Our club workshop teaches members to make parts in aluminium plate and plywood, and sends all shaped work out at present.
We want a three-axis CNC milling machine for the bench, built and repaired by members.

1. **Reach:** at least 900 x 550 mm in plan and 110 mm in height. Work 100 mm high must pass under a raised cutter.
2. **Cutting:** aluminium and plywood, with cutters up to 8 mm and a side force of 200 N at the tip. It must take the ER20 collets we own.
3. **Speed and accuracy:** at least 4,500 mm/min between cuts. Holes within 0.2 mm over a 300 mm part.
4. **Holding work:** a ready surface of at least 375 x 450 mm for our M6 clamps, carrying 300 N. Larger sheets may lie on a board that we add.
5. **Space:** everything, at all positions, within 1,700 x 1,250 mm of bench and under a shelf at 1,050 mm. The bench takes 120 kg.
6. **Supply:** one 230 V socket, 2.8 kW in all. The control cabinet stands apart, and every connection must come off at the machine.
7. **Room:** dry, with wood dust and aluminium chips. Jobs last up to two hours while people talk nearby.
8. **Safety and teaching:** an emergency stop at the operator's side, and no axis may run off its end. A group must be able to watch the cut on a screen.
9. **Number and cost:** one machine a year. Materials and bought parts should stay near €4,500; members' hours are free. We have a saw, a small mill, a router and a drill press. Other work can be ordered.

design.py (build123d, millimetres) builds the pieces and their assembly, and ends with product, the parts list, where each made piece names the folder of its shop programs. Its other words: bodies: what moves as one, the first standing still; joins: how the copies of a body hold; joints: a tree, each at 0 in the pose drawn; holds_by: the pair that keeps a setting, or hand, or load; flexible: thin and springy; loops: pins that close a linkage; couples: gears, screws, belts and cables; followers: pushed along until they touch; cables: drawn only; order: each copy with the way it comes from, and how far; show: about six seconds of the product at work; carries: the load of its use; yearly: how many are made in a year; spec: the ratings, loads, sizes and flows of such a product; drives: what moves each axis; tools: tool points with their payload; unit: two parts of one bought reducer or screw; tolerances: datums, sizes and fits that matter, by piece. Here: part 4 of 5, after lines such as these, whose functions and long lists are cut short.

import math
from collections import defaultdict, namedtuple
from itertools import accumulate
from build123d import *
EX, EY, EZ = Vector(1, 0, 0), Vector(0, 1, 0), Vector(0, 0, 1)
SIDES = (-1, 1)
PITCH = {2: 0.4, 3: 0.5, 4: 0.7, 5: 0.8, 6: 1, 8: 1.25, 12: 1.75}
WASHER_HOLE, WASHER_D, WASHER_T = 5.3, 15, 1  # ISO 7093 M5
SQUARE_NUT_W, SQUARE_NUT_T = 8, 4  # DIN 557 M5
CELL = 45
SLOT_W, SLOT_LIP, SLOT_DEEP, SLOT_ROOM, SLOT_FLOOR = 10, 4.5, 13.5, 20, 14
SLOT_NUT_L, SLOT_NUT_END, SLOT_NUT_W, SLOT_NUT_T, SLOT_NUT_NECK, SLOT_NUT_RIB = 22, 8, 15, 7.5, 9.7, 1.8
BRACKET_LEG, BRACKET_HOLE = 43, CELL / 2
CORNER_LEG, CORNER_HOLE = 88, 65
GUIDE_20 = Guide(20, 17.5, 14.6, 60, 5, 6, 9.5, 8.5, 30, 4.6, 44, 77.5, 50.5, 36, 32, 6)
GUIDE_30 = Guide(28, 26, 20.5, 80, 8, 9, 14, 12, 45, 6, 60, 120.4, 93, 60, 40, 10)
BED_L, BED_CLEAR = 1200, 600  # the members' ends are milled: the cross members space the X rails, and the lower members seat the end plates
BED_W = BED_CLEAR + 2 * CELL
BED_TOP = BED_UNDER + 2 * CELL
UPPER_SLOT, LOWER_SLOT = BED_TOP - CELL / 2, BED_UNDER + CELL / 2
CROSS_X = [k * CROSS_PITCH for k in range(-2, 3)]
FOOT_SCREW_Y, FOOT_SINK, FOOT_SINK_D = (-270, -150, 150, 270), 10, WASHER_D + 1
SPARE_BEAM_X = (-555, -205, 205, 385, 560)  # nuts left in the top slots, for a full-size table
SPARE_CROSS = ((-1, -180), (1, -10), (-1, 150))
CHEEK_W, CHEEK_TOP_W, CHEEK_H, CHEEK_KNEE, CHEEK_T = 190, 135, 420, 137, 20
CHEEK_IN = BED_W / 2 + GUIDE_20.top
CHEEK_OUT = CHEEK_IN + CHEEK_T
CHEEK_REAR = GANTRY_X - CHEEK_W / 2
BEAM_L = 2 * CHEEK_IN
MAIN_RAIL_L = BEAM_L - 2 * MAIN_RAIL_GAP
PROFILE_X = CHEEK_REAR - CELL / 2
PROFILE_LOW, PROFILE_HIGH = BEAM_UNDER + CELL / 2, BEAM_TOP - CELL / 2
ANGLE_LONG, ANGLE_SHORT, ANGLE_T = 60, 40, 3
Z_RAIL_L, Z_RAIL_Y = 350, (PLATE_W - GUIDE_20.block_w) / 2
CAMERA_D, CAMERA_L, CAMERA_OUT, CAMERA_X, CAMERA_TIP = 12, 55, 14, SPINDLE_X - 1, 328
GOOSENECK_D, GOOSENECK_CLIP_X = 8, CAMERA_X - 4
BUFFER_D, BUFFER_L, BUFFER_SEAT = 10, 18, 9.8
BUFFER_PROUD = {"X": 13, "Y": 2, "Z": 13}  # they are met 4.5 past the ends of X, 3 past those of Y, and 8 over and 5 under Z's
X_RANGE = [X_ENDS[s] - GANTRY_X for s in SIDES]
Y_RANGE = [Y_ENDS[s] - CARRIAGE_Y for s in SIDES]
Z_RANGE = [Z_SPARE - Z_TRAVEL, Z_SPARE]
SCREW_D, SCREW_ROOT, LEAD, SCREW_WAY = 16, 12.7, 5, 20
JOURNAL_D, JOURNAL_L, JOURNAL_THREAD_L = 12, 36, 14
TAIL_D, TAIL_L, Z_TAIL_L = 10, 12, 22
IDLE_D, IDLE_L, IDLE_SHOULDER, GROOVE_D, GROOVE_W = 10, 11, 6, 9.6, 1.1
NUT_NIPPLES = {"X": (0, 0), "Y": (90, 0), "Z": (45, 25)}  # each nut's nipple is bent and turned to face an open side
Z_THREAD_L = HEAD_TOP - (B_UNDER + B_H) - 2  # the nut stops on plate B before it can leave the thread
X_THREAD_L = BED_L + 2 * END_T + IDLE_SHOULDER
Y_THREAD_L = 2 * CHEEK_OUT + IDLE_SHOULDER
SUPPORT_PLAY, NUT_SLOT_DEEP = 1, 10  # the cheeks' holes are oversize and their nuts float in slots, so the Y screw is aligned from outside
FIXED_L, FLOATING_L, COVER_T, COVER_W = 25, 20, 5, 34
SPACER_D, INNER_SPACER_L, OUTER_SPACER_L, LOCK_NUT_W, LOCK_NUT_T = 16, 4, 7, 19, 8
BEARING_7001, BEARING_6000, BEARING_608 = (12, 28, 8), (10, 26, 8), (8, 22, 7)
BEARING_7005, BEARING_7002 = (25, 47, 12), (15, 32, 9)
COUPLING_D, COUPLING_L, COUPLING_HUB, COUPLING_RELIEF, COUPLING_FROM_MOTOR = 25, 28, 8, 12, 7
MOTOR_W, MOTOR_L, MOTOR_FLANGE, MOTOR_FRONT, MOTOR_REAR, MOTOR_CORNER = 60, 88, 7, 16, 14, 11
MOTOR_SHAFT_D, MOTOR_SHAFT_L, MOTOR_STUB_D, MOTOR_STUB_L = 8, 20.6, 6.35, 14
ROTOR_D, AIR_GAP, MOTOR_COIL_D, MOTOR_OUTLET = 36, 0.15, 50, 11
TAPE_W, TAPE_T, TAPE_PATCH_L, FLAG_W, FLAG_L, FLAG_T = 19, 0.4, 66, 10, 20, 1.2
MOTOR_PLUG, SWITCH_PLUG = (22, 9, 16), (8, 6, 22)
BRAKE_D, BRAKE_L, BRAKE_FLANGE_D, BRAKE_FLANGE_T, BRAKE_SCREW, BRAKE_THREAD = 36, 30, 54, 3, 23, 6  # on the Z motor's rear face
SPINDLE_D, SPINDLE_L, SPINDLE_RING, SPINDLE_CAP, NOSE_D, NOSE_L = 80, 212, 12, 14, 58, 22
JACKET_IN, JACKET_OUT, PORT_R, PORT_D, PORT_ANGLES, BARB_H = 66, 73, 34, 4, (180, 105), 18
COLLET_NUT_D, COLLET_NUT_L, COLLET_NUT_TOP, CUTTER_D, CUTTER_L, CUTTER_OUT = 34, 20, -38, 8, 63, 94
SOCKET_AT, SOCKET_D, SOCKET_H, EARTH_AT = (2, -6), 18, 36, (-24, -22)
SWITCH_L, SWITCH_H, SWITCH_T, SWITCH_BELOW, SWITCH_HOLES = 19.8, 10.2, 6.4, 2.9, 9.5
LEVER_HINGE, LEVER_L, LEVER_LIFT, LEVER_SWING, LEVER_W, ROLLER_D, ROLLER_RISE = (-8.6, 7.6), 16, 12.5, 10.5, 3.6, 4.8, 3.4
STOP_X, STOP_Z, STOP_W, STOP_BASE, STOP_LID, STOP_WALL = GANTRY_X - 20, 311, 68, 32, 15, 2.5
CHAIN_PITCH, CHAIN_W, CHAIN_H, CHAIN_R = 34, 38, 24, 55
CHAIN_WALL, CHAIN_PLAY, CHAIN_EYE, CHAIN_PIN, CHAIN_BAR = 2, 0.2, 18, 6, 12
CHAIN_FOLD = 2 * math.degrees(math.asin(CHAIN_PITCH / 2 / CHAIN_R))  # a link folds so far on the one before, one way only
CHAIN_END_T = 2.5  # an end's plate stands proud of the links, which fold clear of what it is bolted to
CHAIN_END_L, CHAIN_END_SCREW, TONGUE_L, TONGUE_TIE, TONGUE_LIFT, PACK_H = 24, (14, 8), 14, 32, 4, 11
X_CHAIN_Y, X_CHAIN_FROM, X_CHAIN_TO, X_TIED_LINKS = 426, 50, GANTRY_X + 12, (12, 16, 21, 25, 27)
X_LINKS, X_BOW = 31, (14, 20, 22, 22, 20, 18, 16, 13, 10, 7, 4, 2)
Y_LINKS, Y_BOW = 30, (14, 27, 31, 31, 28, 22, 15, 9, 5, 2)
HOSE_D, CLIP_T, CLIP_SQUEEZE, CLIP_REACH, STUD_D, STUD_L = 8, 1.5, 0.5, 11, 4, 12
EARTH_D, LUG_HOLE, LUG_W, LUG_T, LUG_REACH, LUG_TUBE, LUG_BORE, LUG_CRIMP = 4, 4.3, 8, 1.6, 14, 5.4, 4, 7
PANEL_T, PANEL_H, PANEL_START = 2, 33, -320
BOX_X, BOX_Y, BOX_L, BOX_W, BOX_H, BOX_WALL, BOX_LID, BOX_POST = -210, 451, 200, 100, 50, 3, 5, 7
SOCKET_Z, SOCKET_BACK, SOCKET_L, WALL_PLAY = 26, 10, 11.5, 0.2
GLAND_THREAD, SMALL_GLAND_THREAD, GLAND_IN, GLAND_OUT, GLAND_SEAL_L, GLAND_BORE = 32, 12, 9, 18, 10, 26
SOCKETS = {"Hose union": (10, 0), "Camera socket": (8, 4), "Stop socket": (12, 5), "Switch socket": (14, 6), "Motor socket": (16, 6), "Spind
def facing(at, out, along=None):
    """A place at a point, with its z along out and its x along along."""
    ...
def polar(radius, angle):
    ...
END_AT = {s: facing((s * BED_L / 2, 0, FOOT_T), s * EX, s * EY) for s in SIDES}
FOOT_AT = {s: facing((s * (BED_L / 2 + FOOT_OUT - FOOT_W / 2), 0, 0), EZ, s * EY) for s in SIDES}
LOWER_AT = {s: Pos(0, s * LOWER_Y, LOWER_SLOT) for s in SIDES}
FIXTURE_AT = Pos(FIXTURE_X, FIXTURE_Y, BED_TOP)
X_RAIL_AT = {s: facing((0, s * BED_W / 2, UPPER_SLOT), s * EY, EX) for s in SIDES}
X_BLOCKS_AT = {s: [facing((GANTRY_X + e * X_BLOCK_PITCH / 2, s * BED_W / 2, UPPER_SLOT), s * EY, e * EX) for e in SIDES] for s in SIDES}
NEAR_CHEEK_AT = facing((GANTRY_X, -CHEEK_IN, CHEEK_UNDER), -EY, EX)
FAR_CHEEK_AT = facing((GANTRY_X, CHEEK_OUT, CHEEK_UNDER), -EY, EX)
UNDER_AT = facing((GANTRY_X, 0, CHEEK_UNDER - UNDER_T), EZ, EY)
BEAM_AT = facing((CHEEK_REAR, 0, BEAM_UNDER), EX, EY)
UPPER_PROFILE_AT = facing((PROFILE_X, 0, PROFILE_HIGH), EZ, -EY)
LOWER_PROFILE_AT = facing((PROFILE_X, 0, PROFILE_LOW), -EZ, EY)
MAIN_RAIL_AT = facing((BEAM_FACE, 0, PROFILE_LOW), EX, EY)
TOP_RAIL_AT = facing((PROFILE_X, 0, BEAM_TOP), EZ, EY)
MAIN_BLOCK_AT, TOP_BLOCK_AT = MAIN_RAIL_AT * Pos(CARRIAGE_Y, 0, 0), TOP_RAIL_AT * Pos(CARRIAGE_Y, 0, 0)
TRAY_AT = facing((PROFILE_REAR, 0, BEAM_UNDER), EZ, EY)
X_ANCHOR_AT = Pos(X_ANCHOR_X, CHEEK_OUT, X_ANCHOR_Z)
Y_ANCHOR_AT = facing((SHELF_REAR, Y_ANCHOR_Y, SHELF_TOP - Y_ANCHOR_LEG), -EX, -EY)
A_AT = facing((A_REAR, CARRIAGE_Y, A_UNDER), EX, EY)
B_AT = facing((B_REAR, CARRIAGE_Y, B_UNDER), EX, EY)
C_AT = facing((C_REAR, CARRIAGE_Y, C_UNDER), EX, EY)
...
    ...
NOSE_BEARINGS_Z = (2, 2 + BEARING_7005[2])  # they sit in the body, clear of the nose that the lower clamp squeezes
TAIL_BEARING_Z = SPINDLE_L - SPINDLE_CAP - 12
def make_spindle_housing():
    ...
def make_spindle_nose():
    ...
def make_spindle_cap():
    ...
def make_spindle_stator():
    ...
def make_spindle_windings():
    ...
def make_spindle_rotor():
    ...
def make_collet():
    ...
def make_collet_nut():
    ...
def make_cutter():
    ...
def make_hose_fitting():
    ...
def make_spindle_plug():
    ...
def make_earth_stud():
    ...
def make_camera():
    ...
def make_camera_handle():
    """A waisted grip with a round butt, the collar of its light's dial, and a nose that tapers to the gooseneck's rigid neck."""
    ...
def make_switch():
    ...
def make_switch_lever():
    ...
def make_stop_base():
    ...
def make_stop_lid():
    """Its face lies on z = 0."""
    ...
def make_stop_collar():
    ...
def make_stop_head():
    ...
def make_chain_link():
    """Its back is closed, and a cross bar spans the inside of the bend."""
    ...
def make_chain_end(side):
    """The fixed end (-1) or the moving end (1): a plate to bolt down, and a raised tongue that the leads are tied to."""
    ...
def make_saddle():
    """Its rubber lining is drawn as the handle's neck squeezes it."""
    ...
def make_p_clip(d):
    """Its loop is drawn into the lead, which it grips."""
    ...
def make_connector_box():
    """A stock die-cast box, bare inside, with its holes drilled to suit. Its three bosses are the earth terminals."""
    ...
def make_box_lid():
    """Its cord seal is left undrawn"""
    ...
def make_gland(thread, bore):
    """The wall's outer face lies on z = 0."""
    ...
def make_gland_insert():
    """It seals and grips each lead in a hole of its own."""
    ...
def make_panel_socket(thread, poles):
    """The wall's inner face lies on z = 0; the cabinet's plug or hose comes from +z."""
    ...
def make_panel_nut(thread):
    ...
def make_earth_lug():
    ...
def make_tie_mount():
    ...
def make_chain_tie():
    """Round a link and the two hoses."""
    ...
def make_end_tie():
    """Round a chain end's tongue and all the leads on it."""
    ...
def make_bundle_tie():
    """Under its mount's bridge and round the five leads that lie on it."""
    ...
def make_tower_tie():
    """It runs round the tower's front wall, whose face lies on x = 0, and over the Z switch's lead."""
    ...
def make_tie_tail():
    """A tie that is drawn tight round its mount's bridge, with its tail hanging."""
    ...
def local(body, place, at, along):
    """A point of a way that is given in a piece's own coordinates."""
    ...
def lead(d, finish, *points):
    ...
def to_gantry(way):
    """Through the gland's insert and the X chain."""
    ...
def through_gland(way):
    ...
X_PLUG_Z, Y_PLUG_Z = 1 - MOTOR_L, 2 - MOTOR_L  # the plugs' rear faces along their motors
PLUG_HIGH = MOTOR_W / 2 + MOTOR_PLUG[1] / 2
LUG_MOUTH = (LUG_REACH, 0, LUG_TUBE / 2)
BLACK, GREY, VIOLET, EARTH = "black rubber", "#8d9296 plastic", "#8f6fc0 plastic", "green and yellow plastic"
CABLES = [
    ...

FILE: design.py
    # The earth leads of the box, the gantry and the bed
    lead(EARTH_D, EARTH, local("bed", SOCKETS_AT["spindle"], (-4, 4, -SOCKET_BACK), -EZ), local("bed", BOX_LUGS_AT["socket"], LUG_MOUTH, -EX)),
    lead(EARTH_D, EARTH, local("bed", BOX_LUGS_AT["gantry"], LUG_MOUTH, EX), *to_gantry("earth"), ("gantry", (CHEEK_REAR + 2, CHEEK_OUT + 16, 342), (0, -0.5, -1)), local("gantry", GANTRY_EARTH_AT, LUG_MOUTH, -EX)),
    lead(EARTH_D, EARTH, local("bed", BOX_LUGS_AT["frame"], LUG_MOUTH, EX), *through_gland("earth"), ("bed", (-48, 446, PANEL_T + 2.5), -EY), ("bed", (-10, 392, PANEL_T + 2.5), (1, -0.2, 0)),
         *[local("bed", at, (x, CLIP_REACH, EARTH_D / 2 + CLIP_T), -EX) for at in EARTH_CLIPS_AT for x in (5, -5)], ("bed", (565, 360, 6), (1, -0.1, 0)), ("bed", (612, 359, 3), EX),
         ("bed", (636, 338, 14), (0, -1, 0.6)), local("bed", FRAME_EARTH_AT, LUG_MOUTH, -EX)),
    *[lead(3.5, BLACK, local(body, MOTOR_AT[axis], (0, MOTOR_W / 2 + 2, -MOTOR_OUTLET), (0, 1, -2)), *[local(body, MOTOR_AT[axis], (x, PLUG_HIGH, z), -EZ) for z in (-2 * MOTOR_OUTLET, plug_z + MOTOR_PLUG[2])])
      for body, axis, x, plug_z in (("bed", "X", -2, X_PLUG_Z), ("gantry", "Y", 2, Y_PLUG_Z))],
]


# ================================================================ Copies, bodies and order of assembly
PLACES, BODIES, JOINS, SCREW_KINDS = defaultdict(list), defaultdict(list), [], {}


def fit(body, piece, *places):
    """Gives a piece copies at these places, on a body, and returns their names."""
    first = len(PLACES[piece]) + 1
    PLACES[piece] += places
    names = [f"{piece}-{first + k}" for k in range(len(places))]
    BODIES[body] += names
    return names


def put(names, way=None, travel=None):
    return [{"put": names, "from": [round(v, 3) for v in way], "travel": travel} if way else {"put": names}]


def aside(name, steps, way, travel):
    """What is built up on the bench and then goes in as one."""
    return [{"group": name, "steps": steps}] + put(["@" + name], way, travel)


def outward(place):
    return tuple(round(v) for v in Plane(place).z_dir)


def screw_in(body, *joints, travel=None):
    steps = []
    for screws in joints:
        piece, ways = f"{screws.head} screw M{screws.d}x{screws.length}" + " with thread lock" * screws.locked, defaultdict(list)
        SCREW_KINDS[piece] = screws.head, screws.d, screws.length
        for place in screws.places:
            ways[outward(place)] += fit(body, piece, place * Pos(0, 0, -screws.sink))
        steps += [step for way, names in ways.items() for step in put(names, way, travel or screws.length + screws.sink + 2)]
    return steps


def bolt_on(body, screws, wall=ANGLE_T):
    """Screws that pass a second wall, with self-locking nuts behind it."""
    nuts = [place * facing((0, 0, -screws.grip - wall), -EZ) for place in screws.places]
    return screw_in(body, screws) + put(fit(body, f"Self-locking nut M{screws.d}", *nuts), outward(nuts[0]), 10)


def press_in(body, piece, host, places, depth):
    """Pins or plugs that go so deep into holes whose mouths lie at the places."""
    names = fit(body, piece, *[place * Pos(0, 0, -depth) for place in places])
    JOINS.extend([name, host, "press"] for name in names)
    return put(names, outward(places[0]), 2 * depth + 2)


def pin(body, host, dowels):
    return press_in(body, f"Dowel {dowels.d}x{dowels.length}", host, dowels.places, dowels.length / 2)


def buffers(body, host, axis, places):
    return press_in(body, "Buffer", host, places, BUFFER_L - BUFFER_PROUD[axis])


def stick_on(body, piece, host, place, way):
    names = fit(body, piece, place)
    JOINS.append([names[0], host, "glue"])
    return put(names, way, 15)


def earth_lugs(body, screws, *places):
    washers = [place * Pos(0, 0, LUG_T) for place in places]
    return put(fit(body, "Earth lug", *places), outward(places[0]), BOX_H) + put(fit(body, "Lock washer", *washers), outward(places[0]), BOX_H) + screw_in(body, screws, travel=BOX_H)


def support_nuts(body, screws):
    places = [place * facing((0, 0, NUT_SLOT_DEEP - CHEEK_T - screws.grip), -EZ, EX) for place in screws.places]
    return put(fit(body, "Square nut M5", *places), outward(places[0]), NUT_SLOT_DEEP + 2)


def slot_nuts(body, along, *joints):
    """The nuts of these screws, in slots that run along a direction."""
    return [name for screws in joints for place in screws.places
            for name in fit(body, f"Slot nut M{screws.d}", facing((place * Pos(0, 0, -screws.grip - SLOT_LIP)).position, outward(place), along))]


def spare_nuts(along, points):
    return fit("bed", "Slot nut M6", *[facing((x, y, BED_TOP - SLOT_LIP), EZ, along) for x, y in points])


def end_caps(body, piece, hosts, places):
    names = fit(body, piece, *places)
    JOINS.extend([name, host, "press"] for name, host in zip(names, hosts))
    return [step for name, place in zip(names, places) for step in put([name], outward(place), 12)]


MOTORS, LEVERS = {}, {}
SUPPORT_PAIR, NOSE_PAIR = ("First support bearing", "Second support bearing"), ("Lower nose bearing", "Upper nose bearing")


def ball_screw(axis, housing):
    """The screw with its nut, and the housing screwed to the nut."""
    return (put(fit(f"{axis} screw", f"{axis} ball screw", DRIVE_AT[axis]) + fit(DRIVEN[axis], f"{axis} ball nut", NUT_AT[axis]))
            + put(fit(DRIVEN[axis], housing, NUT_AT[axis]), outward(NUT_AT[axis]), {"X": 1100, "Y": 720, "Z": 150}[axis]) + screw_in(DRIVEN[axis], FLANGE_SCREWS[axis]))


def fixed_support(axis):
    at, body, turning, width = FIXED_AT[axis], FRAME[axis], f"{axis} screw", BEARING_7001[2]
    pair = [at * Pos(0, 0, INNER_SPACER_L + k * width) for k in (0, 1)]
    names = (fit(body, "Fixed support", at) + fit(body, "Support cover", at * Pos(0, 0, FIXED_L))
             + fit(turning, "Inner spacer", at) + fit(turning, "Outer spacer", at * Pos(0, 0, INNER_SPACER_L + 2 * width)))
    for bearing, seat in zip(SUPPORT_PAIR, pair):
        names += fit(body, f"{bearing} outer ring", seat) + fit(turning, f"{bearing} inner ring", seat)
    return put(names, outward(at), 10) + (support_nuts(body, FIXED_SCREWS[axis]) if axis == "Y" else []) + screw_in(body, FIXED_SCREWS[axis])


def floating_support(axis):
    at, body, turning = IDLE_AT[axis], FRAME[axis], f"{axis} screw"
    seat = at * Pos(0, 0, IDLE_SHOULDER)
    names = fit(body, "Floating support", at) + fit(body, "Floating bearing outer ring", seat) + fit(turning, "Floating bearing inner ring", seat)
    return put(names, outward(at), 25) + (support_nuts(body, FLOATING_SCREWS[axis]) if axis == "Y" else []) + screw_in(body, FLOATING_SCREWS[axis])


def circlip(axis):
    clip = fit(f"{axis} screw", "Circlip", IDLE_AT[axis] * Pos(0, 0, IDLE_SHOULDER + BEARING_6000[2]))
    JOINS.append([clip[0], f"{axis} ball screw-1", "snap"])
    return put(clip, outward(IDLE_AT[axis]), 12)


def motor_end(axis, plate, plate_at):
    """The coupling is clamped on the motor at the bench, passes the pilot's bore, and is clamped on the screw through the mount's open side."""
    at, motor, body, turning, way = DRIVE_AT[axis], MOTOR_AT[axis], FRAME[axis], f"{axis} screw", outward(DRIVE_AT[axis])
    bearings = [motor * Pos(0, 0, z) for z in MOTOR_BEARINGS_Z]
    coupling = fit(turning, "Coupling", at * Pos(0, 0, MOTOR_FACE[axis] - COUPLING_FROM_MOTOR - COUPLING_L / 2))
    MOTORS[axis] = stator, rotor = fit(body, "Stepper stator", motor) + fit(turning, "Stepper rotor", motor)
    rest = [name for piece in ("Stepper front cap", "Stepper rear cap", "Stepper windings") for name in fit(body, piece, motor)]
    rest += fit(body, "Stepper bearing outer ring", *bearings) + fit(turning, "Stepper bearing inner ring", *bearings)
    JOINS.extend([coupling[0], shaft, "clamp"] for shaft in (f"{axis} ball screw-1", rotor))
    return (put(fit(turning, "Lock nut", at * Pos(0, 0, INNER_SPACER_L + 2 * BEARING_7001[2] + OUTER_SPACER_L)), way, 50)
            + put(fit(body, plate, plate_at), way, 15) + screw_in(body, MOTOR_PLATE_SCREWS[axis])
            + aside(f"{axis} motor", put([stator, rotor] + rest) + put(coupling, -Vector(way), 25), way, 45) + screw_in(body, MOTOR_SCREWS[axis]))


def taped_plug(axis, tape, plug_z):
    body, at = FRAME[axis], MOTOR_AT[axis] * Pos(0, 0, plug_z)
    plug, wrap = fit(body, "Motor plug", at * Pos(0, MOTOR_W / 2, 0)) + fit(body, tape, at)
    JOINS.extend([wrap, name, "glue"] for name in (plug, MOTORS[axis][0]))
    return put([plug], outward(DRIVE_AT[axis]), 25) + [{"put": [wrap], "in_place": "wound"}]


def energy_chain(axis):
    """From the fixed end on, each link's side plates are sprung over the next one's pins."""
    fixed, moving = fit(FRAME[axis], "Chain fixed end", FIXED_END_AT[axis]) + fit(DRIVEN[axis], "Chain moving end", MOVING_END_AT[axis])
    links = [name for body, at in zip(LINK_BODIES[axis], LINKS_AT[axis]) for name in fit(body, "Chain link", at)]
    tied = {fixed: (FRAME[axis], "End tie", FIXED_END_AT[axis] * Pos(-TONGUE_TIE, 0, 0)), moving: (DRIVEN[axis], "End tie", MOVING_END_AT[axis] * facing((TONGUE_TIE, 0, 0), -EZ, -EX))}
    if axis == "X":
        tied |= {links[k]: (LINK_BODIES[axis][k], "Chain tie", LINKS_AT[axis][k] * Pos(CHAIN_PITCH / 2, 0, 0)) for k in X_TIED_LINKS}
    ties = [name for tie in tied.values() for name in fit(*tie)]
    JOINS.extend([tie, host, "tie"] for tie, host in zip(ties, tied))
    fastened = bolt_on("gantry", FIXED_END_SCREWS) if axis == "Y" else stud_nuts("chain", CHAIN_END_T)
    return (put([fixed], EZ, CHAIN_H) + fastened + [{"put": [name], "in_place": "opened"} for name in (*links, moving)]
            + bolt_on(DRIVEN[axis], MOVING_END_SCREWS[axis]) + [{"put": ties, "in_place": "tied"}])


def stud_nuts(use, grip):
    return put(fit("bed", "Self-locking nut M4", *[at * Pos(0, 0, PANEL_T + grip) for at in STUDS_AT[use]]), EZ, BOX_H + 5 if use == "box" else CHAIN_H)


def limit_switch(axis, body):
    LEVERS[axis] = names = fit(body, "Limit switch", SWITCH_AT[axis]) + fit(f"{axis} lever", "Limit switch lever", SWITCH_AT[axis])
    return put(names, outward(SWITCH_AT[axis]), 8) + screw_in(body, SWITCH_SCREWS[axis])


def bed_frame():
    beam_at = {s: facing((0, s * (BED_W - CELL) / 2, BED_TOP - CELL), -EY, EX) for s in SIDES}
    spare = [(x + e * CELL / 2, y) for x in (CROSS_X[0], *CROSS_X[3:]) for e, y in SPARE_CROSS]
    across = slot_nuts("bed", EY, FLAT_BRACKET_SCREWS[1], CORNER_BRACKET_SCREWS[1], UNDER_BRACKET_SCREWS[1], *(END_BRACKET_SCREWS[e][1] for e in SIDES), FIXTURE_SCREWS) + spare_nuts(EY, spare)
    along = (slot_nuts("bed", EX, FLAT_BRACKET_SCREWS[0], CORNER_BRACKET_SCREWS[0], UNDER_BRACKET_SCREWS[0], X_RAIL_SCREWS, X_RAMP_SCREWS)
             + spare_nuts(EX, [(x, s * (BED_W - CELL) / 2) for x in SPARE_BEAM_X for s in SIDES]))
    steps = (put(fit("bed", "Side beam", beam_at[1])) + put(fit("bed", "Lower member", LOWER_AT[1]), -EY, 20) + put(fit("bed", "Lower member", LOWER_AT[-1]), -EY, 20)
             + put(fit("bed", "Cross member", *[facing((x, 0, UPPER_SLOT), EZ, EY) for x in CROSS_X]), EZ, 60) + put(across, -EY, BED_CLEAR + 20)
             + put(fit("bed", "Side beam", beam_at[-1]), -EY, 20) + put(along, EX, BED_L + 20)
             + put(fit("bed", "Bracket", *FLAT_BRACKETS_AT) + fit("bed", "Corner bracket", *CORNER_BRACKETS_AT), EZ, 60)
             + screw_in("bed", *FLAT_BRACKET_SCREWS, travel=BRACKET_LEG + 15) + screw_in("bed", *CORNER_BRACKET_SCREWS, travel=CORNER_LEG + 15))
    for s in SIDES:
        steps += put(fit("bed", "Bracket", *UNDER_BRACKETS_AT[s]), -s * EY, 50) + put(fit("bed", "X rail", X_RAIL_AT[s]), s * EY, 20)
    return (steps + screw_in("bed", *UNDER_BRACKET_SCREWS, X_RAIL_SCREWS) + put(fit("gantry", "X carriage", *X_BLOCKS_AT[-1], *X_BLOCKS_AT[1]), -EX, 320)
            + put(fit("bed", "Ramp", *X_RAMPS_AT), EY, 20) + screw_in("bed", X_RAMP_SCREWS)
            + end_caps("bed", "Beam cap", ["Side beam-1"] * 2 + ["Side beam-2"] * 2, [facing(beam_at[s].position + e * BED_L / 2 * EX, e * EX, EZ) for s in (1, -1) for e in SIDES]))


def x_drive():
    far_cheek = (put(fit("gantry", "Far cheek", FAR_CHEEK_AT)) + floating_support("Y") + limit_switch("X", "gantry")
                 + put(fit("gantry", "X chain anchor", X_ANCHOR_AT), EY, 20) + screw_in("gantry", X_ANCHOR_SCREWS) + earth_lugs("gantry", GANTRY_EARTH_SCREWS, GANTRY_EARTH_AT)
                 + stick_on("gantry", "Switch plug", "Far cheek-1", SWITCH_PLUGS_AT["X"], -EX))
    steps = (aside("far cheek", far_cheek, EY, 30) + screw_in("gantry", CHEEK_SCREWS[1]) + put(fit("gantry", "Under plate", UNDER_AT), -EY, 2 * CHEEK_OUT) + screw_in("gantry", UNDER_SCREWS[1])
             + aside("X screw", ball_screw("X", "X nut housing"), -EX, X_THREAD_L + 60) + screw_in("gantry", HOUSING_SCREWS["X"]))
    for e, piece in zip(SIDES, ("Idle end plate", "Drive end plate")):
        washers = fit("bed", "Foot washer", *[place * Pos(0, 0, -FOOT_SINK - WASHER_T) for place in FOOT_SCREWS[e].places])
        plate = (put(fit("bed", piece, END_AT[e])) + buffers("bed", f"{piece}-1", "X", X_BUFFERS_AT[e])
                 + put(fit("bed", "Foot bar", FOOT_AT[e]), -EZ, 15) + put(washers, -EZ, 15) + screw_in("bed", FOOT_SCREWS[e]))
        if e > 0:
            plate += (fixed_support("X") + put(fit("bed", "X mount leg", *X_LEGS_AT), EX, 40) + screw_in("bed", LEG_SCREWS["X"])
                      + earth_lugs("bed", FRAME_EARTH_SCREWS, FRAME_EARTH_AT) + put(fit("bed", "Tray link", LINK_AT), EY, 100) + screw_in("bed", LINK_SCREWS))
        steps += (aside(piece.lower(), plate, e * EX, 80) + screw_in("bed", END_SCREWS[e])
                  + put(fit("bed", "Bracket", *END_BRACKETS_AT[e]), -e * EX, 50) + screw_in("bed", *END_BRACKET_SCREWS[e]))
    return steps + floating_support("X") + circlip("X") + motor_end("X", "Motor plate", MOTOR_PLATE_AT["X"]) + taped_plug("X", "Tape patch", X_PLUG_Z)

def gantry():
    beam = (put(fit("gantry", "Gantry plate", BEAM_AT)) + put(fit("gantry", "Upper profile", UPPER_PROFILE_AT) + fit("gantry", "Lower profile", LOWER_PROFILE_AT), -EX, 20)
            + put(slot_nuts("gantry", EY, UPPER_PROFILE_SCREWS, LOWER_PROFILE_SCREWS, TOP_RAIL_SCREWS, TRAY_SCREWS, Y_RAMP_SCREWS), EY, BEAM_L + 20)
            + screw_in("gantry", UPPER_PROFILE_SCREWS, LOWER_PROFILE_SCREWS)
            + put(fit("gantry", "Y main rail", MAIN_RAIL_AT), EX, 20) + put(fit("gantry", "Y top rail", TOP_RAIL_AT), EZ, 20) + screw_in("gantry", MAIN_RAIL_SCREWS, TOP_RAIL_SCREWS)
            + put(fit("carriage", "Y main carriage", MAIN_BLOCK_AT) + fit("carriage", "Y top carriage", TOP_BLOCK_AT), -EY, 190)
            + put(fit("gantry", "Chain tray", TRAY_AT) + fit("gantry", "Y ramp", *Y_RAMPS_AT), -EX, 20) + screw_in("gantry", TRAY_SCREWS, Y_RAMP_SCREWS)
            + end_caps("gantry", "Profile cap", ["Upper profile-1"] * 2 + ["Lower profile-1"] * 2, [facing((PROFILE_X, s * CHEEK_IN, z), s * EY, EX) for z in (PROFILE_HIGH, PROFILE_LOW) for s in SIDES]))
    near_cheek = put(fit("gantry", "Near cheek", NEAR_CHEEK_AT)) + fixed_support("Y")
    steps = (aside("gantry beam", beam, EZ, 150) + screw_in("gantry", BEAM_SCREWS[1]) + aside("Y screw", ball_screw("Y", "Nut housing"), -EY, 40)
             + aside("near cheek", near_cheek, -EY, 80) + screw_in("gantry", CHEEK_SCREWS[-1], BEAM_SCREWS[-1], UNDER_SCREWS[-1])
             + [step for s in SIDES for step in pin("gantry", "Gantry plate-1", BEAM_DOWELS[s])]
             + put(fit("gantry", "Y mount leg", *Y_LEGS_AT), -EY, 40) + screw_in("gantry", LEG_SCREWS["Y"])
             + circlip("Y") + motor_end("Y", "Motor plate", MOTOR_PLATE_AT["Y"]) + taped_plug("Y", "Tape band", Y_PLUG_Z))
    JOINS.append(["Tape flag-1", MOTORS["Y"][1], "glue"])
    return steps + [{"put": fit("Y screw", "Tape flag", MOTOR_AT["Y"] * facing((0, 0, -MOTOR_L - MOTOR_STUB_L), EZ, EY)), "in_place": "wound"}]


def z_brake():
    """The hub is clamped on the motor's rear shaft before the brake covers it."""
    hub = fit("Z screw", "Brake hub", BRAKE_AT)
    JOINS.append([hub[0], MOTORS["Z"][1], "clamp"])
    return put(hub, EZ, 16) + screw_in("Z screw", BRAKE_PINCH_SCREWS) + put(fit("carriage", "Motor brake", BRAKE_AT), EZ, 32) + screw_in("carriage", BRAKE_SCREWS)


def z_unit():
    back = (put(fit("carriage", "Plate A", A_AT)) + pin("carriage", "Plate A-1", A_DOWELS) + [step for s in SIDES for step in buffers("carriage", "Plate A-1", "Y", Y_BUFFERS_AT[s])]
            + put(fit("carriage", "Shelf", SHELF_AT), -EX, 20) + screw_in("carriage", SHELF_SCREWS))
    middle = (put(fit("carriage", "Plate B", B_AT)) + pin("carriage", "Plate B-1", B_DOWELS) + buffers("carriage", "Plate B-1", "Z", LOWER_BUFFERS_AT)
              + put(fit("carriage", "Z carriage", *Z_BLOCKS_AT), EX, 20) + screw_in("carriage", Z_BLOCK_SCREWS))
    slide = (put(fit("slide", "Plate C", C_AT)) + pin("slide", "Plate C-1", LOWER_CLAMP_DOWELS) + pin("slide", "Plate C-1", UPPER_CLAMP_DOWELS)
             + put(fit("slide", "Lower clamp", LOWER_CLAMP_AT) + fit("slide", "Upper clamp", UPPER_CLAMP_AT), EX, 20)
             + screw_in("slide", LOWER_CLAMP_SCREWS, UPPER_CLAMP_SCREWS) + put(fit("slide", "Z rail", *Z_RAILS_AT), -EX, 20) + screw_in("slide", Z_RAIL_SCREWS))
    head = (put(fit("carriage", "Top plate", TOP_PLATE_AT)) + buffers("carriage", "Top plate-1", "Z", UPPER_BUFFERS_AT) + fixed_support("Z")
            + put(fit("carriage", "Tower rear", TOWER_REAR_AT) + fit("carriage", "Tower front", TOWER_FRONT_AT), EZ, 40)
            + screw_in("carriage", LEG_SCREWS["Z"]) + put(fit("carriage", "Switch plate", GUARD_AT), -EZ, 20) + screw_in("carriage", GUARD_SCREWS) + limit_switch("Z", "carriage")
            + stick_on("carriage", "Switch plug", "Top plate-1", SWITCH_PLUGS_AT["Z"], EZ) + stick_on("carriage", "Motor plug", "Top plate-1", Z_PLUG_AT, EZ))
    y_switch = put(fit("carriage", "Y switch plate", Y_GUARD_AT)) + limit_switch("Y", "carriage")
    return (aside("plate A", back, EX, 150) + screw_in("carriage", MAIN_BLOCK_SCREWS, HOUSING_SCREWS["Y"], TOP_BLOCK_SCREWS) + aside("plate B", middle, EX, 30) + screw_in("carriage", *B_SCREWS)
            + aside("Z slide", slide, EZ, 430) + aside("Z screw", ball_screw("Z", "Nut housing"), EZ, 220) + screw_in("slide", HOUSING_SCREWS["Z"])
            + aside("Z head", head, EZ, 90) + screw_in("carriage", TOP_PLATE_SCREWS) + motor_end("Z", "Tower top", TOWER_TOP_AT) + z_brake()
            + put(fit("carriage", "Bracket", *HEAD_BRACKETS_AT), -EX, 50) + screw_in("carriage", *HEAD_BRACKET_SCREWS)  # they cover the tower's rear screws, so they follow once it is in line
            + stick_on("carriage", "Switch plug", "Shelf-1", SWITCH_PLUGS_AT["Y"], -EX)
            + aside("Y switch", y_switch, -EX, 30) + screw_in("carriage", Y_GUARD_SCREWS)
            + put(fit("carriage", "Y chain anchor", Y_ANCHOR_AT), -EX, 20) + screw_in("carriage", Y_ANCHOR_SCREWS))


def spindle():
    nose, tail, top = [SPINDLE_AT * Pos(0, 0, z) for z in NOSE_BEARINGS_Z], SPINDLE_AT * Pos(0, 0, TAIL_BEARING_Z), SPINDLE_AT * Pos(0, 0, SPINDLE_L)
    unit = [name for piece in ("housing", "nose", "cap", "stator", "windings") for name in fit("slide", f"Spindle {piece}", SPINDLE_AT)]
    unit += fit("spindle rotor", "Spindle rotor", SPINDLE_AT)
    for bearing, seat in zip((*NOSE_PAIR, "Tail bearing"), (*nose, tail)):
        unit += fit("slide", f"{bearing} outer ring", seat) + fit("spindle rotor", f"{bearing} inner ring", seat)
    unit += (fit("slide", "Hose fitting", *[top * Pos(*polar(PORT_R, angle)) for angle in PORT_ANGLES]) + fit("slide", "Spindle plug", top * Pos(*SOCKET_AT)) + fit("slide", "Earth stud", top * Pos(*EARTH_AT)))
    JOINS.extend([["Upper clamp-1", "Spindle housing-1", "clamp"], ["Lower clamp-1", "Spindle nose-1", "clamp"], ["Collet-1", "Cutter-1", "clamp"]])
    return (put(unit, EZ, 240) + screw_in("slide", PINCH_SCREWS) + put(fit("spindle rotor", "Collet", SPINDLE_AT), -EZ, 32) + put(fit("spindle rotor", "Collet nut", SPINDLE_AT), -EZ, 25)
            + put(fit("spindle rotor", "Cutter", SPINDLE_AT * Pos(0, 0, -CUTTER_OUT)), -EZ, 32)
            + put(fit("slide", "Camera holder", HOLDER_AT), -EY, 12) + screw_in("slide", HOLDER_SCREWS)
            + put(fit("slide", "Camera", Pos(CAMERA_X, CAMERA_Y, CAMERA_TIP)), EZ, 35) + screw_in("slide", CAMERA_SCREWS)
            + put(fit("slide", "Gooseneck clip", GOOSENECK_CLIP_AT), -EY, 15) + screw_in("slide", GOOSENECK_CLIP_SCREWS))


def camera_handle():
    JOINS.append(["Handle saddle-1", "Camera handle-1", "clamp"])
    return (put(fit("carriage", "Handle bracket", HANDLE_BRACKET_AT), -EX, 20) + screw_in("carriage", HANDLE_BRACKET_SCREWS) + put(fit("carriage", "Camera handle", HANDLE_AT), EY, 40)
            + put(fit("carriage", "Handle saddle", HANDLE_SADDLE_AT), EY, 20) + bolt_on("carriage", SADDLE_SCREWS))


def fittings():
    lid = STOP_AT * Pos(0, 0, STOP_BASE + STOP_LID)
    mounts, ties = fit("carriage", "Tie mount", *BUNDLE_MOUNTS_AT), fit("carriage", "Bundle tie", *BUNDLE_MOUNTS_AT)
    JOINS.extend([mount, host, "glue"] for mount, host in zip(mounts, ("Shelf-1", "Plate A-1", "Plate A-1")))
    JOINS.extend([tie, mount, "tie"] for tie, mount in zip(ties, mounts))
    JOINS.extend([["Tie mount-4", "Near cheek-1", "glue"], ["Tie tail-1", "Tie mount-4", "tie"], ["Tower tie-1", "Tower front-1", "tie"]])
    ties += fit("gantry", "Tie tail", CHEEK_MOUNT_AT) + fit("carriage", "Tower tie", TOWER_TIE_AT)
    return (put(fit("gantry", "Stop box", STOP_AT), -EY, 10) + screw_in("gantry", STOP_SCREWS)
            + put(fit("gantry", "Stop lid", lid) + fit("gantry", "Stop collar", lid) + fit("stop button", "Stop button", lid), -EY, 45)
            + put(fit("gantry", "Tie mount", CHEEK_MOUNT_AT), -EY, 10) + put(mounts[:1], EZ, 10) + put(mounts[1:], -EX, 10)
            + [{"put": ties, "in_place": "tied"}] + put(fit("bed", "Fixture plate", FIXTURE_AT), EZ, 30) + screw_in("bed", FIXTURE_SCREWS))


def from_inside(names, place):
    """What is lowered into the open box and pushed out to the wall at a place."""
    return [{"put": names, "path": [[-15 * v for v in outward(place)], [0, 0, BOX_H]]}]


def connectors():
    studs = fit("bed", "Clinch stud", *[at for places in STUDS_AT.values() for at in places])
    JOINS.extend([stud, "Connector panel-1", "press"] for stud in studs)
    box = put(fit("bed", "Connector box", BOX_AT))
    for way, at in SOCKETS_AT.items():
        box += from_inside(fit("bed", SOCKET_KINDS[way], at), at) + put(fit("bed", SOCKET_KINDS[way] + " nut", at * Pos(0, 0, BOX_WALL)), outward(at), 15)
    for piece, at in (("Chain gland", GLAND_AT), ("Motor lead gland", SMALL_GLANDS_AT["X motor"]), ("Earth lead gland", SMALL_GLANDS_AT["earth"])):
        insert = fit("bed", "Gland insert", at * Pos(0, 0, -GLAND_IN)) if at == GLAND_AT else []
        box += put(fit("bed", piece, at) + insert, EX, 15) + from_inside(fit("bed", piece + " nut", at * facing((0, 0, -BOX_WALL), -EZ, EX)), at)
    box += earth_lugs("bed", BOX_EARTH_SCREWS, *BOX_LUGS_AT.values())
    tray = (put(fit("bed", "Connector panel", PANEL_AT)) + put(studs, -EZ, 15) + put(fit("bed", "Hose union", *UNIONS_AT.values()), -EY, 15)
            + put(fit("bed", "Hose union nut", *[at * Pos(0, 0, PANEL_T) for at in UNIONS_AT.values()]), EY, 15) + aside("connector box", box, EZ, 20)
            + stud_nuts("box", BOX_WALL) + put(fit("bed", "Earth clip", *EARTH_CLIPS_AT), EZ, 20) + stud_nuts("clips", CLIP_T)
            + put(fit("bed", "Box lid", BOX_AT * Pos(0, 0, BOX_H)), EZ, 15) + screw_in("bed", LID_SCREWS))
    return aside("connector panel", tray, EY, 120) + screw_in("bed", PANEL_SCREWS)


ORDER = bed_frame() + x_drive() + gantry() + z_unit() + spindle() + camera_handle() + connectors() + energy_chain("X") + energy_chain("Y") + fittings()


def copies(piece, shape):
    return [place * shape for place in PLACES[piece]]


def screws_of(piece):
    return copies(piece, make_screw(*SCREW_KINDS[piece]))


if __name__ == "__main__":
    assembly = Compound(children=[
        *copies("Slot nut M8", make_slot_nut(8)),  # Slot nut M8
        *copies("Slot nut M6", make_slot_nut(6)),  # Slot nut M6
        *copies("Slot nut M5", make_slot_nut(5)),  # Slot nut M5
        *copies("Side beam", make_side_beam()),  # Side beam
        *copies("Lower member", make_lower_member()),  # Lower member
        *copies("Cross member", make_cross_member()),  # Cross member
        *copies("Bracket", make_bracket(BRACKET_LEG, BRACKET_HOLE)),  # Bracket
        *copies("Corner bracket", make_bracket(CORNER_LEG, CORNER_HOLE)),  # Corner bracket
        *copies("X rail", make_rail(GUIDE_20, BED_L)),  # X rail
        *copies("X carriage", make_carriage(GUIDE_20)),  # X carriage
        *copies("Ramp", make_ramp()),  # Ramp
        *copies("Beam cap", make_end_cap(2)),  # Beam cap
        *copies("Far cheek", make_far_cheek()),  # Far cheek
        *copies("Floating support", make_floating_support()),  # Floating support
        *copies("Floating bearing outer ring", bearing_ring(BEARING_6000, outer=True)),  # Floating bearing outer ring
        *copies("Floating bearing inner ring", bearing_ring(BEARING_6000, outer=False)),  # Floating bearing inner ring
        *copies("Square nut M5", make_square_nut()),  # Square nut M5
        *copies("Limit switch", make_switch()),  # Limit switch
        *copies("Limit switch lever", make_switch_lever()),  # Limit switch lever
        *copies("X chain anchor", make_x_chain_anchor()),  # X chain anchor
        *copies("Under plate", make_under_plate()),  # Under plate
        *copies("X ball screw", make_ball_screw(X_THREAD_L, TAIL_L, idle_end=True)),  # X ball screw
        *copies("X ball nut", make_ball_nut(*NUT_NIPPLES["X"])),  # X ball nut
        *copies("X nut housing", make_x_nut_housing()),  # X nut housing
        *copies("Foot washer", make_foot_washer()),  # Foot washer
        *copies("Idle end plate", make_idle_end_plate()),  # Idle end plate
        *copies("Foot bar", make_foot_bar()),  # Foot bar
        *copies("Drive end plate", make_drive_end_plate()),  # Drive end plate
        *copies("Fixed support", make_fixed_support()),  # Fixed support
        *copies("Support cover", make_support_cover()),  # Support cover
        *copies("Inner spacer", make_spacer(INNER_SPACER_L)),  # Inner spacer
        *copies("Outer spacer", make_spacer(OUTER_SPACER_L)),  # Outer spacer
        *copies("First support bearing outer ring", bearing_ring(BEARING_7001, outer=True)),  # First support bearing outer ring
        *copies("First support bearing inner ring", bearing_ring(BEARING_7001, outer=False)),  # First support bearing inner ring
        *copies("Second support bearing outer ring", bearing_ring(BEARING_7001, outer=True)),  # Second support bearing outer ring
        *copies("Second support bearing inner ring", bearing_ring(BEARING_7001, outer=False)),  # Second support bearing inner ring
        *copies("X mount leg", make_x_mount_leg()),  # X mount leg
        *copies("Earth lug", make_earth_lug()),  # Earth lug
        *copies("Lock washer", make_lock_washer()),  # Lock washer
        *copies("Buffer", make_buffer()),  # Buffer
        *copies("Tray link", make_tray_link()),  # Tray link
        *copies("Circlip", make_circlip()),  # Circlip
        *copies("Coupling", make_coupling()),  # Coupling
        *copies("Stepper stator", make_motor_stator()),  # Stepper stator
        *copies("Stepper rotor", make_motor_rotor()),  # Stepper rotor
        *copies("Stepper front cap", make_motor_front_cap()),  # Stepper front cap
        *copies("Stepper rear cap", make_motor_rear_cap()),  # Stepper rear cap
        *copies("Stepper windings", make_motor_windings()),  # Stepper windings
        *copies("Stepper bearing outer ring", bearing_ring(BEARING_608, outer=True)),  # Stepper bearing outer ring
        *copies("Stepper bearing inner ring", bearing_ring(BEARING_608, outer=False)),  # Stepper bearing inner ring
        *copies("Lock nut", make_lock_nut()),  # Lock nut
        *copies("Motor plate", make_motor_plate()),  # Motor plate
        *copies("Motor plug", make_plug(MOTOR_PLUG, 6)),  # Motor plug
        *copies("Switch plug", make_plug(SWITCH_PLUG, 2)),  # Switch plug
        *copies("Tape patch", make_plug_tape(TAPE_PATCH_L, skirt=MOTOR_CORNER)),  # Tape patch
        *copies("Gantry plate", make_gantry_plate()),  # Gantry plate
        *copies("Upper profile", make_upper_profile()),  # Upper profile
        *copies("Lower profile", make_lower_profile()),  # Lower profile
        *copies("Y main rail", make_rail(GUIDE_30, MAIN_RAIL_L)),  # Y main rail
        *copies("Y top rail", make_rail(GUIDE_20, BEAM_L)),  # Y top rail
        *copies("Y main carriage", make_carriage(GUIDE_30, side_nipple=True)),  # Y main carriage
        *copies("Y top carriage", make_carriage(GUIDE_20)),  # Y top carriage
        *copies("Chain tray", make_chain_tray()),  # Chain tray
        *copies("Y ramp", make_y_ramp()),  # Y ramp
        *copies("Dowel 8x40", make_dowel(8, 40)),  # Dowel 8x40
        *copies("Dowel 6x16", make_dowel(6, 16)),  # Dowel 6x16
        *copies("Profile cap", make_end_cap(1)),  # Profile cap
        *copies("Near cheek", make_near_cheek()),  # Near cheek
        *copies("Y ball screw", make_ball_screw(Y_THREAD_L, TAIL_L, idle_end=True)),  # Y ball screw
        *copies("Y ball nut", make_ball_nut(*NUT_NIPPLES["Y"])),  # Y ball nut
        *copies("Nut housing", make_nut_housing()),  # Nut housing
        *copies("Y mount leg", make_y_mount_leg()),  # Y mount leg
        *copies("Tape band", make_plug_tape(TAPE_W)),  # Tape band
        *copies("Tape flag", make_tape_flag()),  # Tape flag
        *copies("Plate A", make_plate_a()),  # Plate A
        *copies("Shelf", make_shelf()),  # Shelf
        *copies("Plate B", make_plate_b()),  # Plate B
        *copies("Z carriage", make_carriage(GUIDE_20)),  # Z carriage
        *copies("Plate C", make_plate_c()),  # Plate C
        *copies("Lower clamp", make_lower_clamp()),  # Lower clamp
        *copies("Upper clamp", make_upper_clamp()),  # Upper clamp
        *copies("Z rail", make_rail(GUIDE_20, Z_RAIL_L)),  # Z rail
        *copies("Top plate", make_top_plate()),  # Top plate
        *copies("Tower rear", make_tower_rear()),  # Tower rear
        *copies("Tower front", make_tower_front()),  # Tower front
        *copies("Switch plate", make_switch_plate()),  # Switch plate
        *copies("Y switch plate", make_y_switch_plate()),  # Y switch plate
        *copies("Y chain anchor", make_y_chain_anchor()),  # Y chain anchor
        *copies("Z ball screw", make_ball_screw(Z_THREAD_L, Z_TAIL_L, idle_end=False)),  # Z ball screw
        *copies("Z ball nut", make_ball_nut(*NUT_NIPPLES["Z"])),  # Z ball nut
        *copies("Tower top", make_tower_top()),  # Tower top
        *copies("Brake hub", make_brake_hub()),  # Brake hub
        *copies("Motor brake", make_motor_brake()),  # Motor brake
        *copies("Spindle housing", make_spindle_housing()),  # Spindle housing
        *copies("Spindle nose", make_spindle_nose()),  # Spindle nose
        *copies("Spindle cap", make_spindle_cap()),  # Spindle cap
        *copies("Spindle stator", make_spindle_stator()),  # Spindle stator
        *copies("Spindle windings", make_spindle_windings()),  # Spindle windings
        *copies("Spindle rotor", make_spindle_rotor()),  # Spindle rotor
        *copies("Lower nose bearing outer ring", bearing_ring(BEARING_7005, outer=True)),  # Lower nose bearing outer ring
        *copies("Lower nose bearing inner ring", bearing_ring(BEARING_7005, outer=False)),  # Lower nose bearing inner ring
        *copies("Upper nose bearing outer ring", bearing_ring(BEARING_7005, outer=True)),  # Upper nose bearing outer ring
        *copies("Upper nose bearing inner ring", bearing_ring(BEARING_7005, outer=False)),  # Upper nose bearing inner ring
        *copies("Tail bearing outer ring", bearing_ring(BEARING_7002, outer=True)),  # Tail bearing outer ring
        *copies("Tail bearing inner ring", bearing_ring(BEARING_7002, outer=False)),  # Tail bearing inner ring
        *copies("Hose fitting", make_hose_fitting()),  # Hose fitting
        *copies("Spindle plug", make_spindle_plug()),  # Spindle plug
        *copies("Earth stud", make_earth_stud()),  # Earth stud
        *copies("Collet", make_collet()),  # Collet
        *copies("Collet nut", make_collet_nut()),  # Collet nut
        *copies("Cutter", make_cutter()),  # Cutter
        *copies("Camera holder", make_camera_holder()),  # Camera holder
        *copies("Camera", make_camera()),  # Camera
        *copies("Camera handle", make_camera_handle()),  # Camera handle
        *copies("Handle bracket", make_handle_bracket()),  # Handle bracket
        *copies("Handle saddle", make_saddle()),  # Handle saddle
        *copies("Gooseneck clip", make_p_clip(GOOSENECK_D)),  # Gooseneck clip
        *copies("Tie mount", make_tie_mount()),  # Tie mount
        *copies("Chain tie", make_chain_tie()),  # Chain tie
        *copies("End tie", make_end_tie()),  # End tie
        *copies("Bundle tie", make_bundle_tie()),  # Bundle tie
        *copies("Tie tail", make_tie_tail()),  # Tie tail
        *copies("Tower tie", make_tower_tie()),  # Tower tie
        *copies("Stop box", make_stop_base()),  # Stop box
        *copies("Stop lid", make_stop_lid()),  # Stop lid
        *copies("Stop collar", make_stop_collar()),  # Stop collar
        *copies("Stop button", make_stop_head()),  # Stop button
        *copies("Chain fixed end", make_chain_end(-1)),  # Chain fixed end
        *copies("Chain moving end", make_chain_end(1)),  # Chain moving end
        *copies("Chain link", make_chain_link()),  # Chain link
        *copies("Self-locking nut M4", make_self_locking_nut(4)),  # Self-locking nut M4
        *copies("Earth clip", make_p_clip(EARTH_D)),  # Earth clip
        *copies("Fixture plate", make_fixture_plate()),  # Fixture plate
        *copies("Clinch stud", make_clinch_stud()),  # Clinch stud
        *copies("Connector panel", make_connector_panel()),  # Connector panel
        *copies("Connector box", make_connector_box()),  # Connector box

        *copies("Box lid", make_box_lid()),  # Box lid
        *copies("Hose union", make_panel_socket(*SOCKETS["Hose union"])),  # Hose union
        *copies("Hose union nut", make_panel_nut(SOCKETS["Hose union"][0])),  # Hose union nut
        *copies("Camera socket", make_panel_socket(*SOCKETS["Camera socket"])),  # Camera socket
        *copies("Camera socket nut", make_panel_nut(SOCKETS["Camera socket"][0])),  # Camera socket nut
        *copies("Stop socket", make_panel_socket(*SOCKETS["Stop socket"])),  # Stop socket
        *copies("Stop socket nut", make_panel_nut(SOCKETS["Stop socket"][0])),  # Stop socket nut
        *copies("Switch socket", make_panel_socket(*SOCKETS["Switch socket"])),  # Switch socket
        *copies("Switch socket nut", make_panel_nut(SOCKETS["Switch socket"][0])),  # Switch socket nut
        *copies("Motor socket", make_panel_socket(*SOCKETS["Motor socket"])),  # Motor socket
        *copies("Motor socket nut", make_panel_nut(SOCKETS["Motor socket"][0])),  # Motor socket nut
        *copies("Spindle socket", make_panel_socket(*SOCKETS["Spindle socket"])),  # Spindle socket
        *copies("Spindle socket nut", make_panel_nut(SOCKETS["Spindle socket"][0])),  # Spindle socket nut
        *copies("Chain gland", make_gland(GLAND_THREAD, GLAND_BORE)),  # Chain gland
        *copies("Gland insert", make_gland_insert()),  # Gland insert
        *copies("Chain gland nut", make_panel_nut(GLAND_THREAD)),  # Chain gland nut
        *copies("Motor lead gland", make_gland(SMALL_GLAND_THREAD, 6)),  # Motor lead gland
        *copies("Motor lead gland nut", make_panel_nut(SMALL_GLAND_THREAD)),  # Motor lead gland nut
        *copies("Earth lead gland", make_gland(SMALL_GLAND_THREAD, EARTH_D)),  # Earth lead gland
        *copies("Earth lead gland nut", make_panel_nut(SMALL_GLAND_THREAD)),  # Earth lead gland nut
        *screws_of("Button screw M6x25"),  # Button screw M6x25
        *screws_of("Cap screw M2x10 with thread lock"),  # Cap screw M2x10 with thread lock
        *screws_of("Cap screw M2x12"),  # Cap screw M2x12
        *screws_of("Cap screw M3x8 with thread lock"),  # Cap screw M3x8 with thread lock
        *screws_of("Cap screw M3x16"),  # Cap screw M3x16
        *screws_of("Cap screw M4x8"),  # Cap screw M4x8
        *screws_of("Cap screw M4x8 with thread lock"),  # Cap screw M4x8 with thread lock
        *screws_of("Cap screw M4x12"),  # Cap screw M4x12
        *screws_of("Cap screw M4x20"),  # Cap screw M4x20
        *screws_of("Cap screw M4x25"),  # Cap screw M4x25
        *screws_of("Cap screw M5x14"),  # Cap screw M5x14
        *screws_of("Cap screw M5x14 with thread lock"),  # Cap screw M5x14 with thread lock
        *screws_of("Cap screw M5x16"),  # Cap screw M5x16
        *screws_of("Cap screw M5x16 with thread lock"),  # Cap screw M5x16 with thread lock
        *screws_of("Cap screw M5x18"),  # Cap screw M5x18
        *screws_of("Cap screw M5x20"),  # Cap screw M5x20
        *screws_of("Cap screw M5x20 with thread lock"),  # Cap screw M5x20 with thread lock
        *screws_of("Cap screw M5x25"),  # Cap screw M5x25
        *screws_of("Cap screw M5x30"),  # Cap screw M5x30
        *screws_of("Cap screw M5x35"),  # Cap screw M5x35
        *screws_of("Cap screw M5x40"),  # Cap screw M5x40
        *screws_of("Cap screw M6x20"),  # Cap screw M6x20
        *screws_of("Cap screw M6x25"),  # Cap screw M6x25
        *screws_of("Cap screw M8x16"),  # Cap screw M8x16
        *screws_of("Cap screw M8x18"),  # Cap screw M8x18
        *screws_of("Cap screw M8x30"),  # Cap screw M8x30
        *screws_of("Cap screw M8x35"),  # Cap screw M8x35
        *screws_of("Cap screw M12x30"),  # Cap screw M12x30
        *screws_of("Countersunk screw M4x12"),  # Countersunk screw M4x12
        *screws_of("Countersunk screw M4x12 with thread lock"),  # Countersunk screw M4x12 with thread lock
        *screws_of("Countersunk screw M4x16"),  # Countersunk screw M4x16
        *screws_of("Countersunk screw M4x20"),  # Countersunk screw M4x20
    ])


def made(*pieces, material="aluminium 6061-T6", finish="aluminium"):
    return {piece: {"folder": piece.lower().replace(" ", "_"), "material": material, "finish": finish} for piece in pieces}


def unit(name, *parts):
    """A bought unit: each part is (piece, material, finish, grams) or has its threads too."""
    return {piece: {"bought": name, "material": material, "finish": finish, "grams": grams, **({"threads": threads[0]} if threads else {})} for piece, material, finish, grams, *threads in parts}


def rings(bearings, outer_grams, inner_grams):
    return [(f"{bearing} {ring} ring", STEEL, BRIGHT, grams) for bearing in bearings for ring, grams in (("outer", outer_grams), ("inner", inner_grams))]


def thread(d, pitch, start, end, male=False, at=(0, 0)):
    return {"male": male, "d": d, "pitch": pitch, "from": [*at, start], "to": [*at, end]}


def guide_unit(rail, carriage, guide, length, grams_a_metre, block_grams):
    holes = [thread(guide.screw, PITCH[guide.screw], guide.top, guide.top - guide.deep, at=(e * guide.along / 2, s * guide.across / 2)) for e in SIDES for s in SIDES]
    size = {GUIDE_20: f"20, standard, {length} long, 17.8 kN", GUIDE_30: f"30, long, {length} long, 47.3 kN"}[guide]
    finish = "blackened steel" if length == BED_L or length == Z_RAIL_L else "grey steel"
    return unit("profile rail and carriage " + size, (rail, "bearing steel", finish, grams_a_metre * length / 1000), (carriage, "bearing steel", "blackened steel", block_grams, holes))


def screw_unit(axis, length):
    return unit(f"ball screw and nut 16 x 5, thread {length} long, 13.5 kN",
                (f"{axis} ball screw", "bearing steel", "bright steel", round(1.45 * length + 45), [thread(JOURNAL_D, 1, JOURNAL_L, JOURNAL_L - JOURNAL_THREAD_L, True)]),
                (f"{axis} ball nut", "bearing steel", "grey steel", 220))


def socket_unit(piece, name, grams):
    d = SOCKETS[piece][0]
    return unit(name, (piece, "brass", "nickel", grams, [thread(d, 1, 0, SOCKET_L, True)]), (piece + " nut", "brass", "nickel", round(d / 6, 1), [thread(d, 1, 0, 3)]))


def gland_unit(piece, name, d, grams, *parts):
    return unit(name, (piece, "brass", "nickel", grams, [thread(d, 1.5, 0, -GLAND_IN, True)]), (piece + " nut", "brass", "nickel", d / 5, [thread(d, 1.5, 0, 3)]), *parts)


def lever_joint(axis, body):
    _, at, way = local(body, SWITCH_AT[axis], (*LEVER_HINGE, SWITCH_T / 2), -EZ)
    return {"name": f"{axis} switch", "type": "hinge", "on": body, "moves": f"{axis} lever", "at": list(at), "axis": [round(v) for v in way], "range": [0, LEVER_SWING]}


# A chain's pivots are counted from its fixed end. One of them closes the loop; the others are the links' hinges, from both ends toward that one.
CLOSING = {"X": X_LINKS, "Y": Y_LINKS - 7}
PIVOTS_AT = {a: LINKS_AT[a] + [MOVING_END_AT[a]] for a in CHAINS}
CHAINED = {a: LINK_BODIES[a] + [DRIVEN[a]] for a in CHAINS}


def pivot(axis, k):
    way = Plane(CHAINS[axis].at).y_dir * (1 if k > CLOSING[axis] else -1)
    return {"at": [round(v, 3) for v in PIVOTS_AT[axis][k].position], "axis": [round(v) for v in way]}


def hinges(axis, angles):
    """Each hinge's pivot, the bodies that it lies on and moves, and its fold."""
    bodies, angles = CHAINED[axis], angles + [180 - sum(angles)]
    return [(k, *((bodies[k - 1], bodies[k]) if k < CLOSING[axis] else (bodies[k], bodies[k - 1])), angles[k]) for k in range(NEVER_LIFTED[axis], len(bodies)) if k != CLOSING[axis]]


def link_joints(axis):
    back = lambda k: CHAIN_FOLD / 2 if k == CHAINS[axis].links else math.degrees(CHAIN_PLAY / CHAIN_H)
    return [{"name": link, "type": "hinge", "on": host, "moves": link, **pivot(axis, k), "limp": True, "range": [round(-back(k) - fold, 2), round(CHAIN_FOLD - fold, 2)]}
            for k, host, link, fold in hinges(axis, FOLDS[axis])]


def station(axis, count):
    chain = CHAINS[axis]
    lying = (round(4 * LYING[axis]) + chain.way * count) / 4 if count else LYING[axis]
    links = {link: round(fold - drawn, 2) for (_, _, link, fold), (*_, drawn) in zip(hinges(axis, bowed(chain, lying)), hinges(axis, FOLDS[axis]))}
    return {axis: round(travel_at(chain, lying), 2), **links}


def show():
    near, far_x, far_y, down, pace = 6, 20, 27, -108, 0.06
    way_in = [(k, k) for k in range(1, near + 1)]
    cut = ([(k, near) for k in range(near + 1, far_x + 1)] + [(far_x, k) for k in range(near + 1, far_y + 1)]
           + [(k, far_y) for k in range(far_x - 1, near - 1, -1)] + [(near, k) for k in range(far_y - 1, near - 1, -1)])
    moves = lambda counts: [({**station("X", x), **station("Y", y)}, pace) for x, y in counts]
    steps, now, turned = [], defaultdict(int), 0
    for move, seconds in moves(way_in) + [({"Z": down}, 0.6)] + moves(cut) + [({"Z": 0}, 0.6)] + moves(way_in[-2::-1] + [(0, 0)]):
        turned += 750 * seconds
        steps.append({"move": {**{joint: to for joint, to in move.items() if to != now[joint]}, "spindle": round(turned)}, "seconds": seconds, "steady": True})
        now.update(move)
    return steps


def milled_ends(length, band):
    """A member's face, side and one end are its datums; the other end lies within the band."""
    core = CELL / 2 - SLOT_DEEP - 1
    return {"datums": [[0, 0, CELL / 2], [0, CELL, CELL / 4], [-length / 2, CELL / 2, core]], "features": [{"at": [length / 2, CELL / 2, core], "place": band}]}


STANDARDS = {"Cap": "ISO4762", "Button": "ISO7380", "Countersunk": "ISO10642"}
AXES = {"X": (EX, X_RANGE), "Y": (EY, Y_RANGE), "Z": (EZ, Z_RANGE)}
MOTOR_TORQUE, EFFICIENCY, FEED = 3, 0.9, 5000  # holding torque in N m, of which a third is left at the full feed in mm a minute
STALL_THRUST = round(2000 * math.pi * MOTOR_TORQUE * EFFICIENCY / LEAD, -1)
STEEL, BRIGHT, CHAIN_BLACK = "bearing steel", "ground steel", "#2c2e31 plastic"

product = {
    "name": "Three-axis moving-gantry CNC milling machine",
    "yearly": 1,
    "pieces": {
        **made("Side beam", "Cross member", "Lower member", "Upper profile", "Lower profile", "Chain tray", "X chain anchor", "Y chain anchor", "Tray link", "Handle bracket", material="aluminium 6063-T6"),
        **made("Drive end plate", "Idle end plate", "Fixture plate", "Ramp", "Y ramp", "Near cheek", "Far cheek", "Under plate", "Gantry plate", "Plate A", "Plate B", "Plate C", "Shelf", "Top plate",
               "Upper clamp", "Lower clamp", "Camera holder", "X nut housing", "Nut housing", "X mount leg", "Y mount leg", "Motor plate", "Tower rear", "Tower front", "Tower top"),
        **made("Foot bar", material="rubber", finish="black rubber"),
        **made("Switch plate", "Y switch plate", material="acetal (POM)", finish="#4a4c50 plastic"),
        **made("Connector panel", material="aluminium 5052-H32"),
        **{piece: {"bought": f"{STANDARDS[head]} M{d}x{length}", "finish": "zinc steel"} for piece, (head, d, length) in SCREW_KINDS.items()},
        "Self-locking nut M4": {"bought": "ISO10511 M4", "finish": "zinc steel"},
        **unit("square nut DIN 557 M5", ("Square nut M5", "mild steel", "zinc steel", 1.4, [thread(5, PITCH[5], SQUARE_NUT_T, 0)])),
        **unit("serrated lock washer DIN 6798 A M4", ("Lock washer", "spring steel", "zinc steel", 0.2)),
        **unit("hardened dowel pin 6 m6 x 16, steel, ISO 8734", ("Dowel 6x16", STEEL, BRIGHT, 3.5)),
        **unit("hardened dowel pin 8 m6 x 40, steel, ISO 8734", ("Dowel 8x40", STEEL, BRIGHT, 15.7)),
        **unit("end stop buffer 10 x 18, polyurethane rubber, 95 Shore A", ("Buffer", "polyurethane rubber", "black rubber", 1.7)),
        **{f"Slot nut M{d}": unit(f"T-slot nut for profile, slot 10, M{d}, drop-in with ball, steel", (d, "mild steel", "zinc steel", 18, [thread(d, PITCH[d], SLOT_NUT_RIB, -SLOT_NUT_T)]))[d] for d in (5, 6, 8)},
        **unit("die-cast angle bracket 45 x 45 for slot 10 profile", ("Bracket", "aluminium A380", "#a4a6a8 paint", 65)),
        **unit("die-cast angle bracket 90 x 90 x 45 for slot 10 profile", ("Corner bracket", "aluminium A380", "#a4a6a8 paint", 190)),
        **unit("profile end cap 45 x 90", ("Beam cap", "PA6", "black plastic", 14)),
        **unit("profile end cap 45 x 45", ("Profile cap", "PA6", "black plastic", 7)),
        **guide_unit("X rail", "X carriage", GUIDE_20, BED_L, 2210, 300),
        **guide_unit("Y main rail", "Y main carriage", GUIDE_30, MAIN_RAIL_L, 4470, 1160),
        **guide_unit("Y top rail", "Y top carriage", GUIDE_20, BEAM_L, 2210, 300),
        **guide_unit("Z rail", "Z carriage", GUIDE_20, Z_RAIL_L, 2210, 300),
        **screw_unit("X", X_THREAD_L), **screw_unit("Y", Y_THREAD_L), **screw_unit("Z", Z_THREAD_L),
        **unit("fixed support unit BK12 with a matched pair of 7001 angular contact bearings, 12 x 28 x 8",
               ("Fixed support", "steel", "blackened steel", 270), ("Support cover", "steel", "blackened steel", 35), *rings(SUPPORT_PAIR, 13, 9),
               ("Inner spacer", "steel", "blackened steel", 3), ("Outer spacer", "steel", "blackened steel", 5)),
        **unit("support lock nut M12 x 1 with padded set screw", ("Lock nut", "steel", "blackened steel", 14, [thread(JOURNAL_D, 1, LOCK_NUT_T, 0)])),
        **unit("floating support unit BF12 with a 6000 ball bearing, 10 x 26 x 8",
               ("Floating support", "steel", "blackened steel", 230), *rings(["Floating bearing"], 11, 8)),
        "Circlip": {"bought": "shaft circlip DIN 471 10 x 1, groove 9.6 x 1.1", "material": "spring steel", "finish": "blackened steel", "grams": 0.4, "flexible": True},
        **unit("slit clamp coupling 25 x 28, bores 8 and 10 with a relieved middle, 5 N m", ("Coupling", "aluminium 7075-T6", "aluminium", 30)),
        **unit("stepper motor 60 x 88 with NEMA 23 face, rear shaft and two rear M3 threads, 3 N m, 4.2 A",
               ("Stepper front cap", "die-cast aluminium", "black paint", 95), ("Stepper stator", "laminated steel", "black paint", 640), ("Stepper windings", "copper", "copper", 170),
               ("Stepper rear cap", "die-cast aluminium", "black paint", 75, [thread(3, PITCH[3], -MOTOR_L, BRAKE_THREAD - MOTOR_L, at=(s * BRAKE_SCREW, 0)) for s in SIDES]), ("Stepper rotor", "steel", BRIGHT, 400), *rings(["Stepper bearing"], 7, 5)),
        **unit("spring-applied motor brake 54 x 30 for a 6.35 shaft, 24 V, 8 W, 0.5 N m", ("Motor brake", "steel", "blackened steel", 200)),
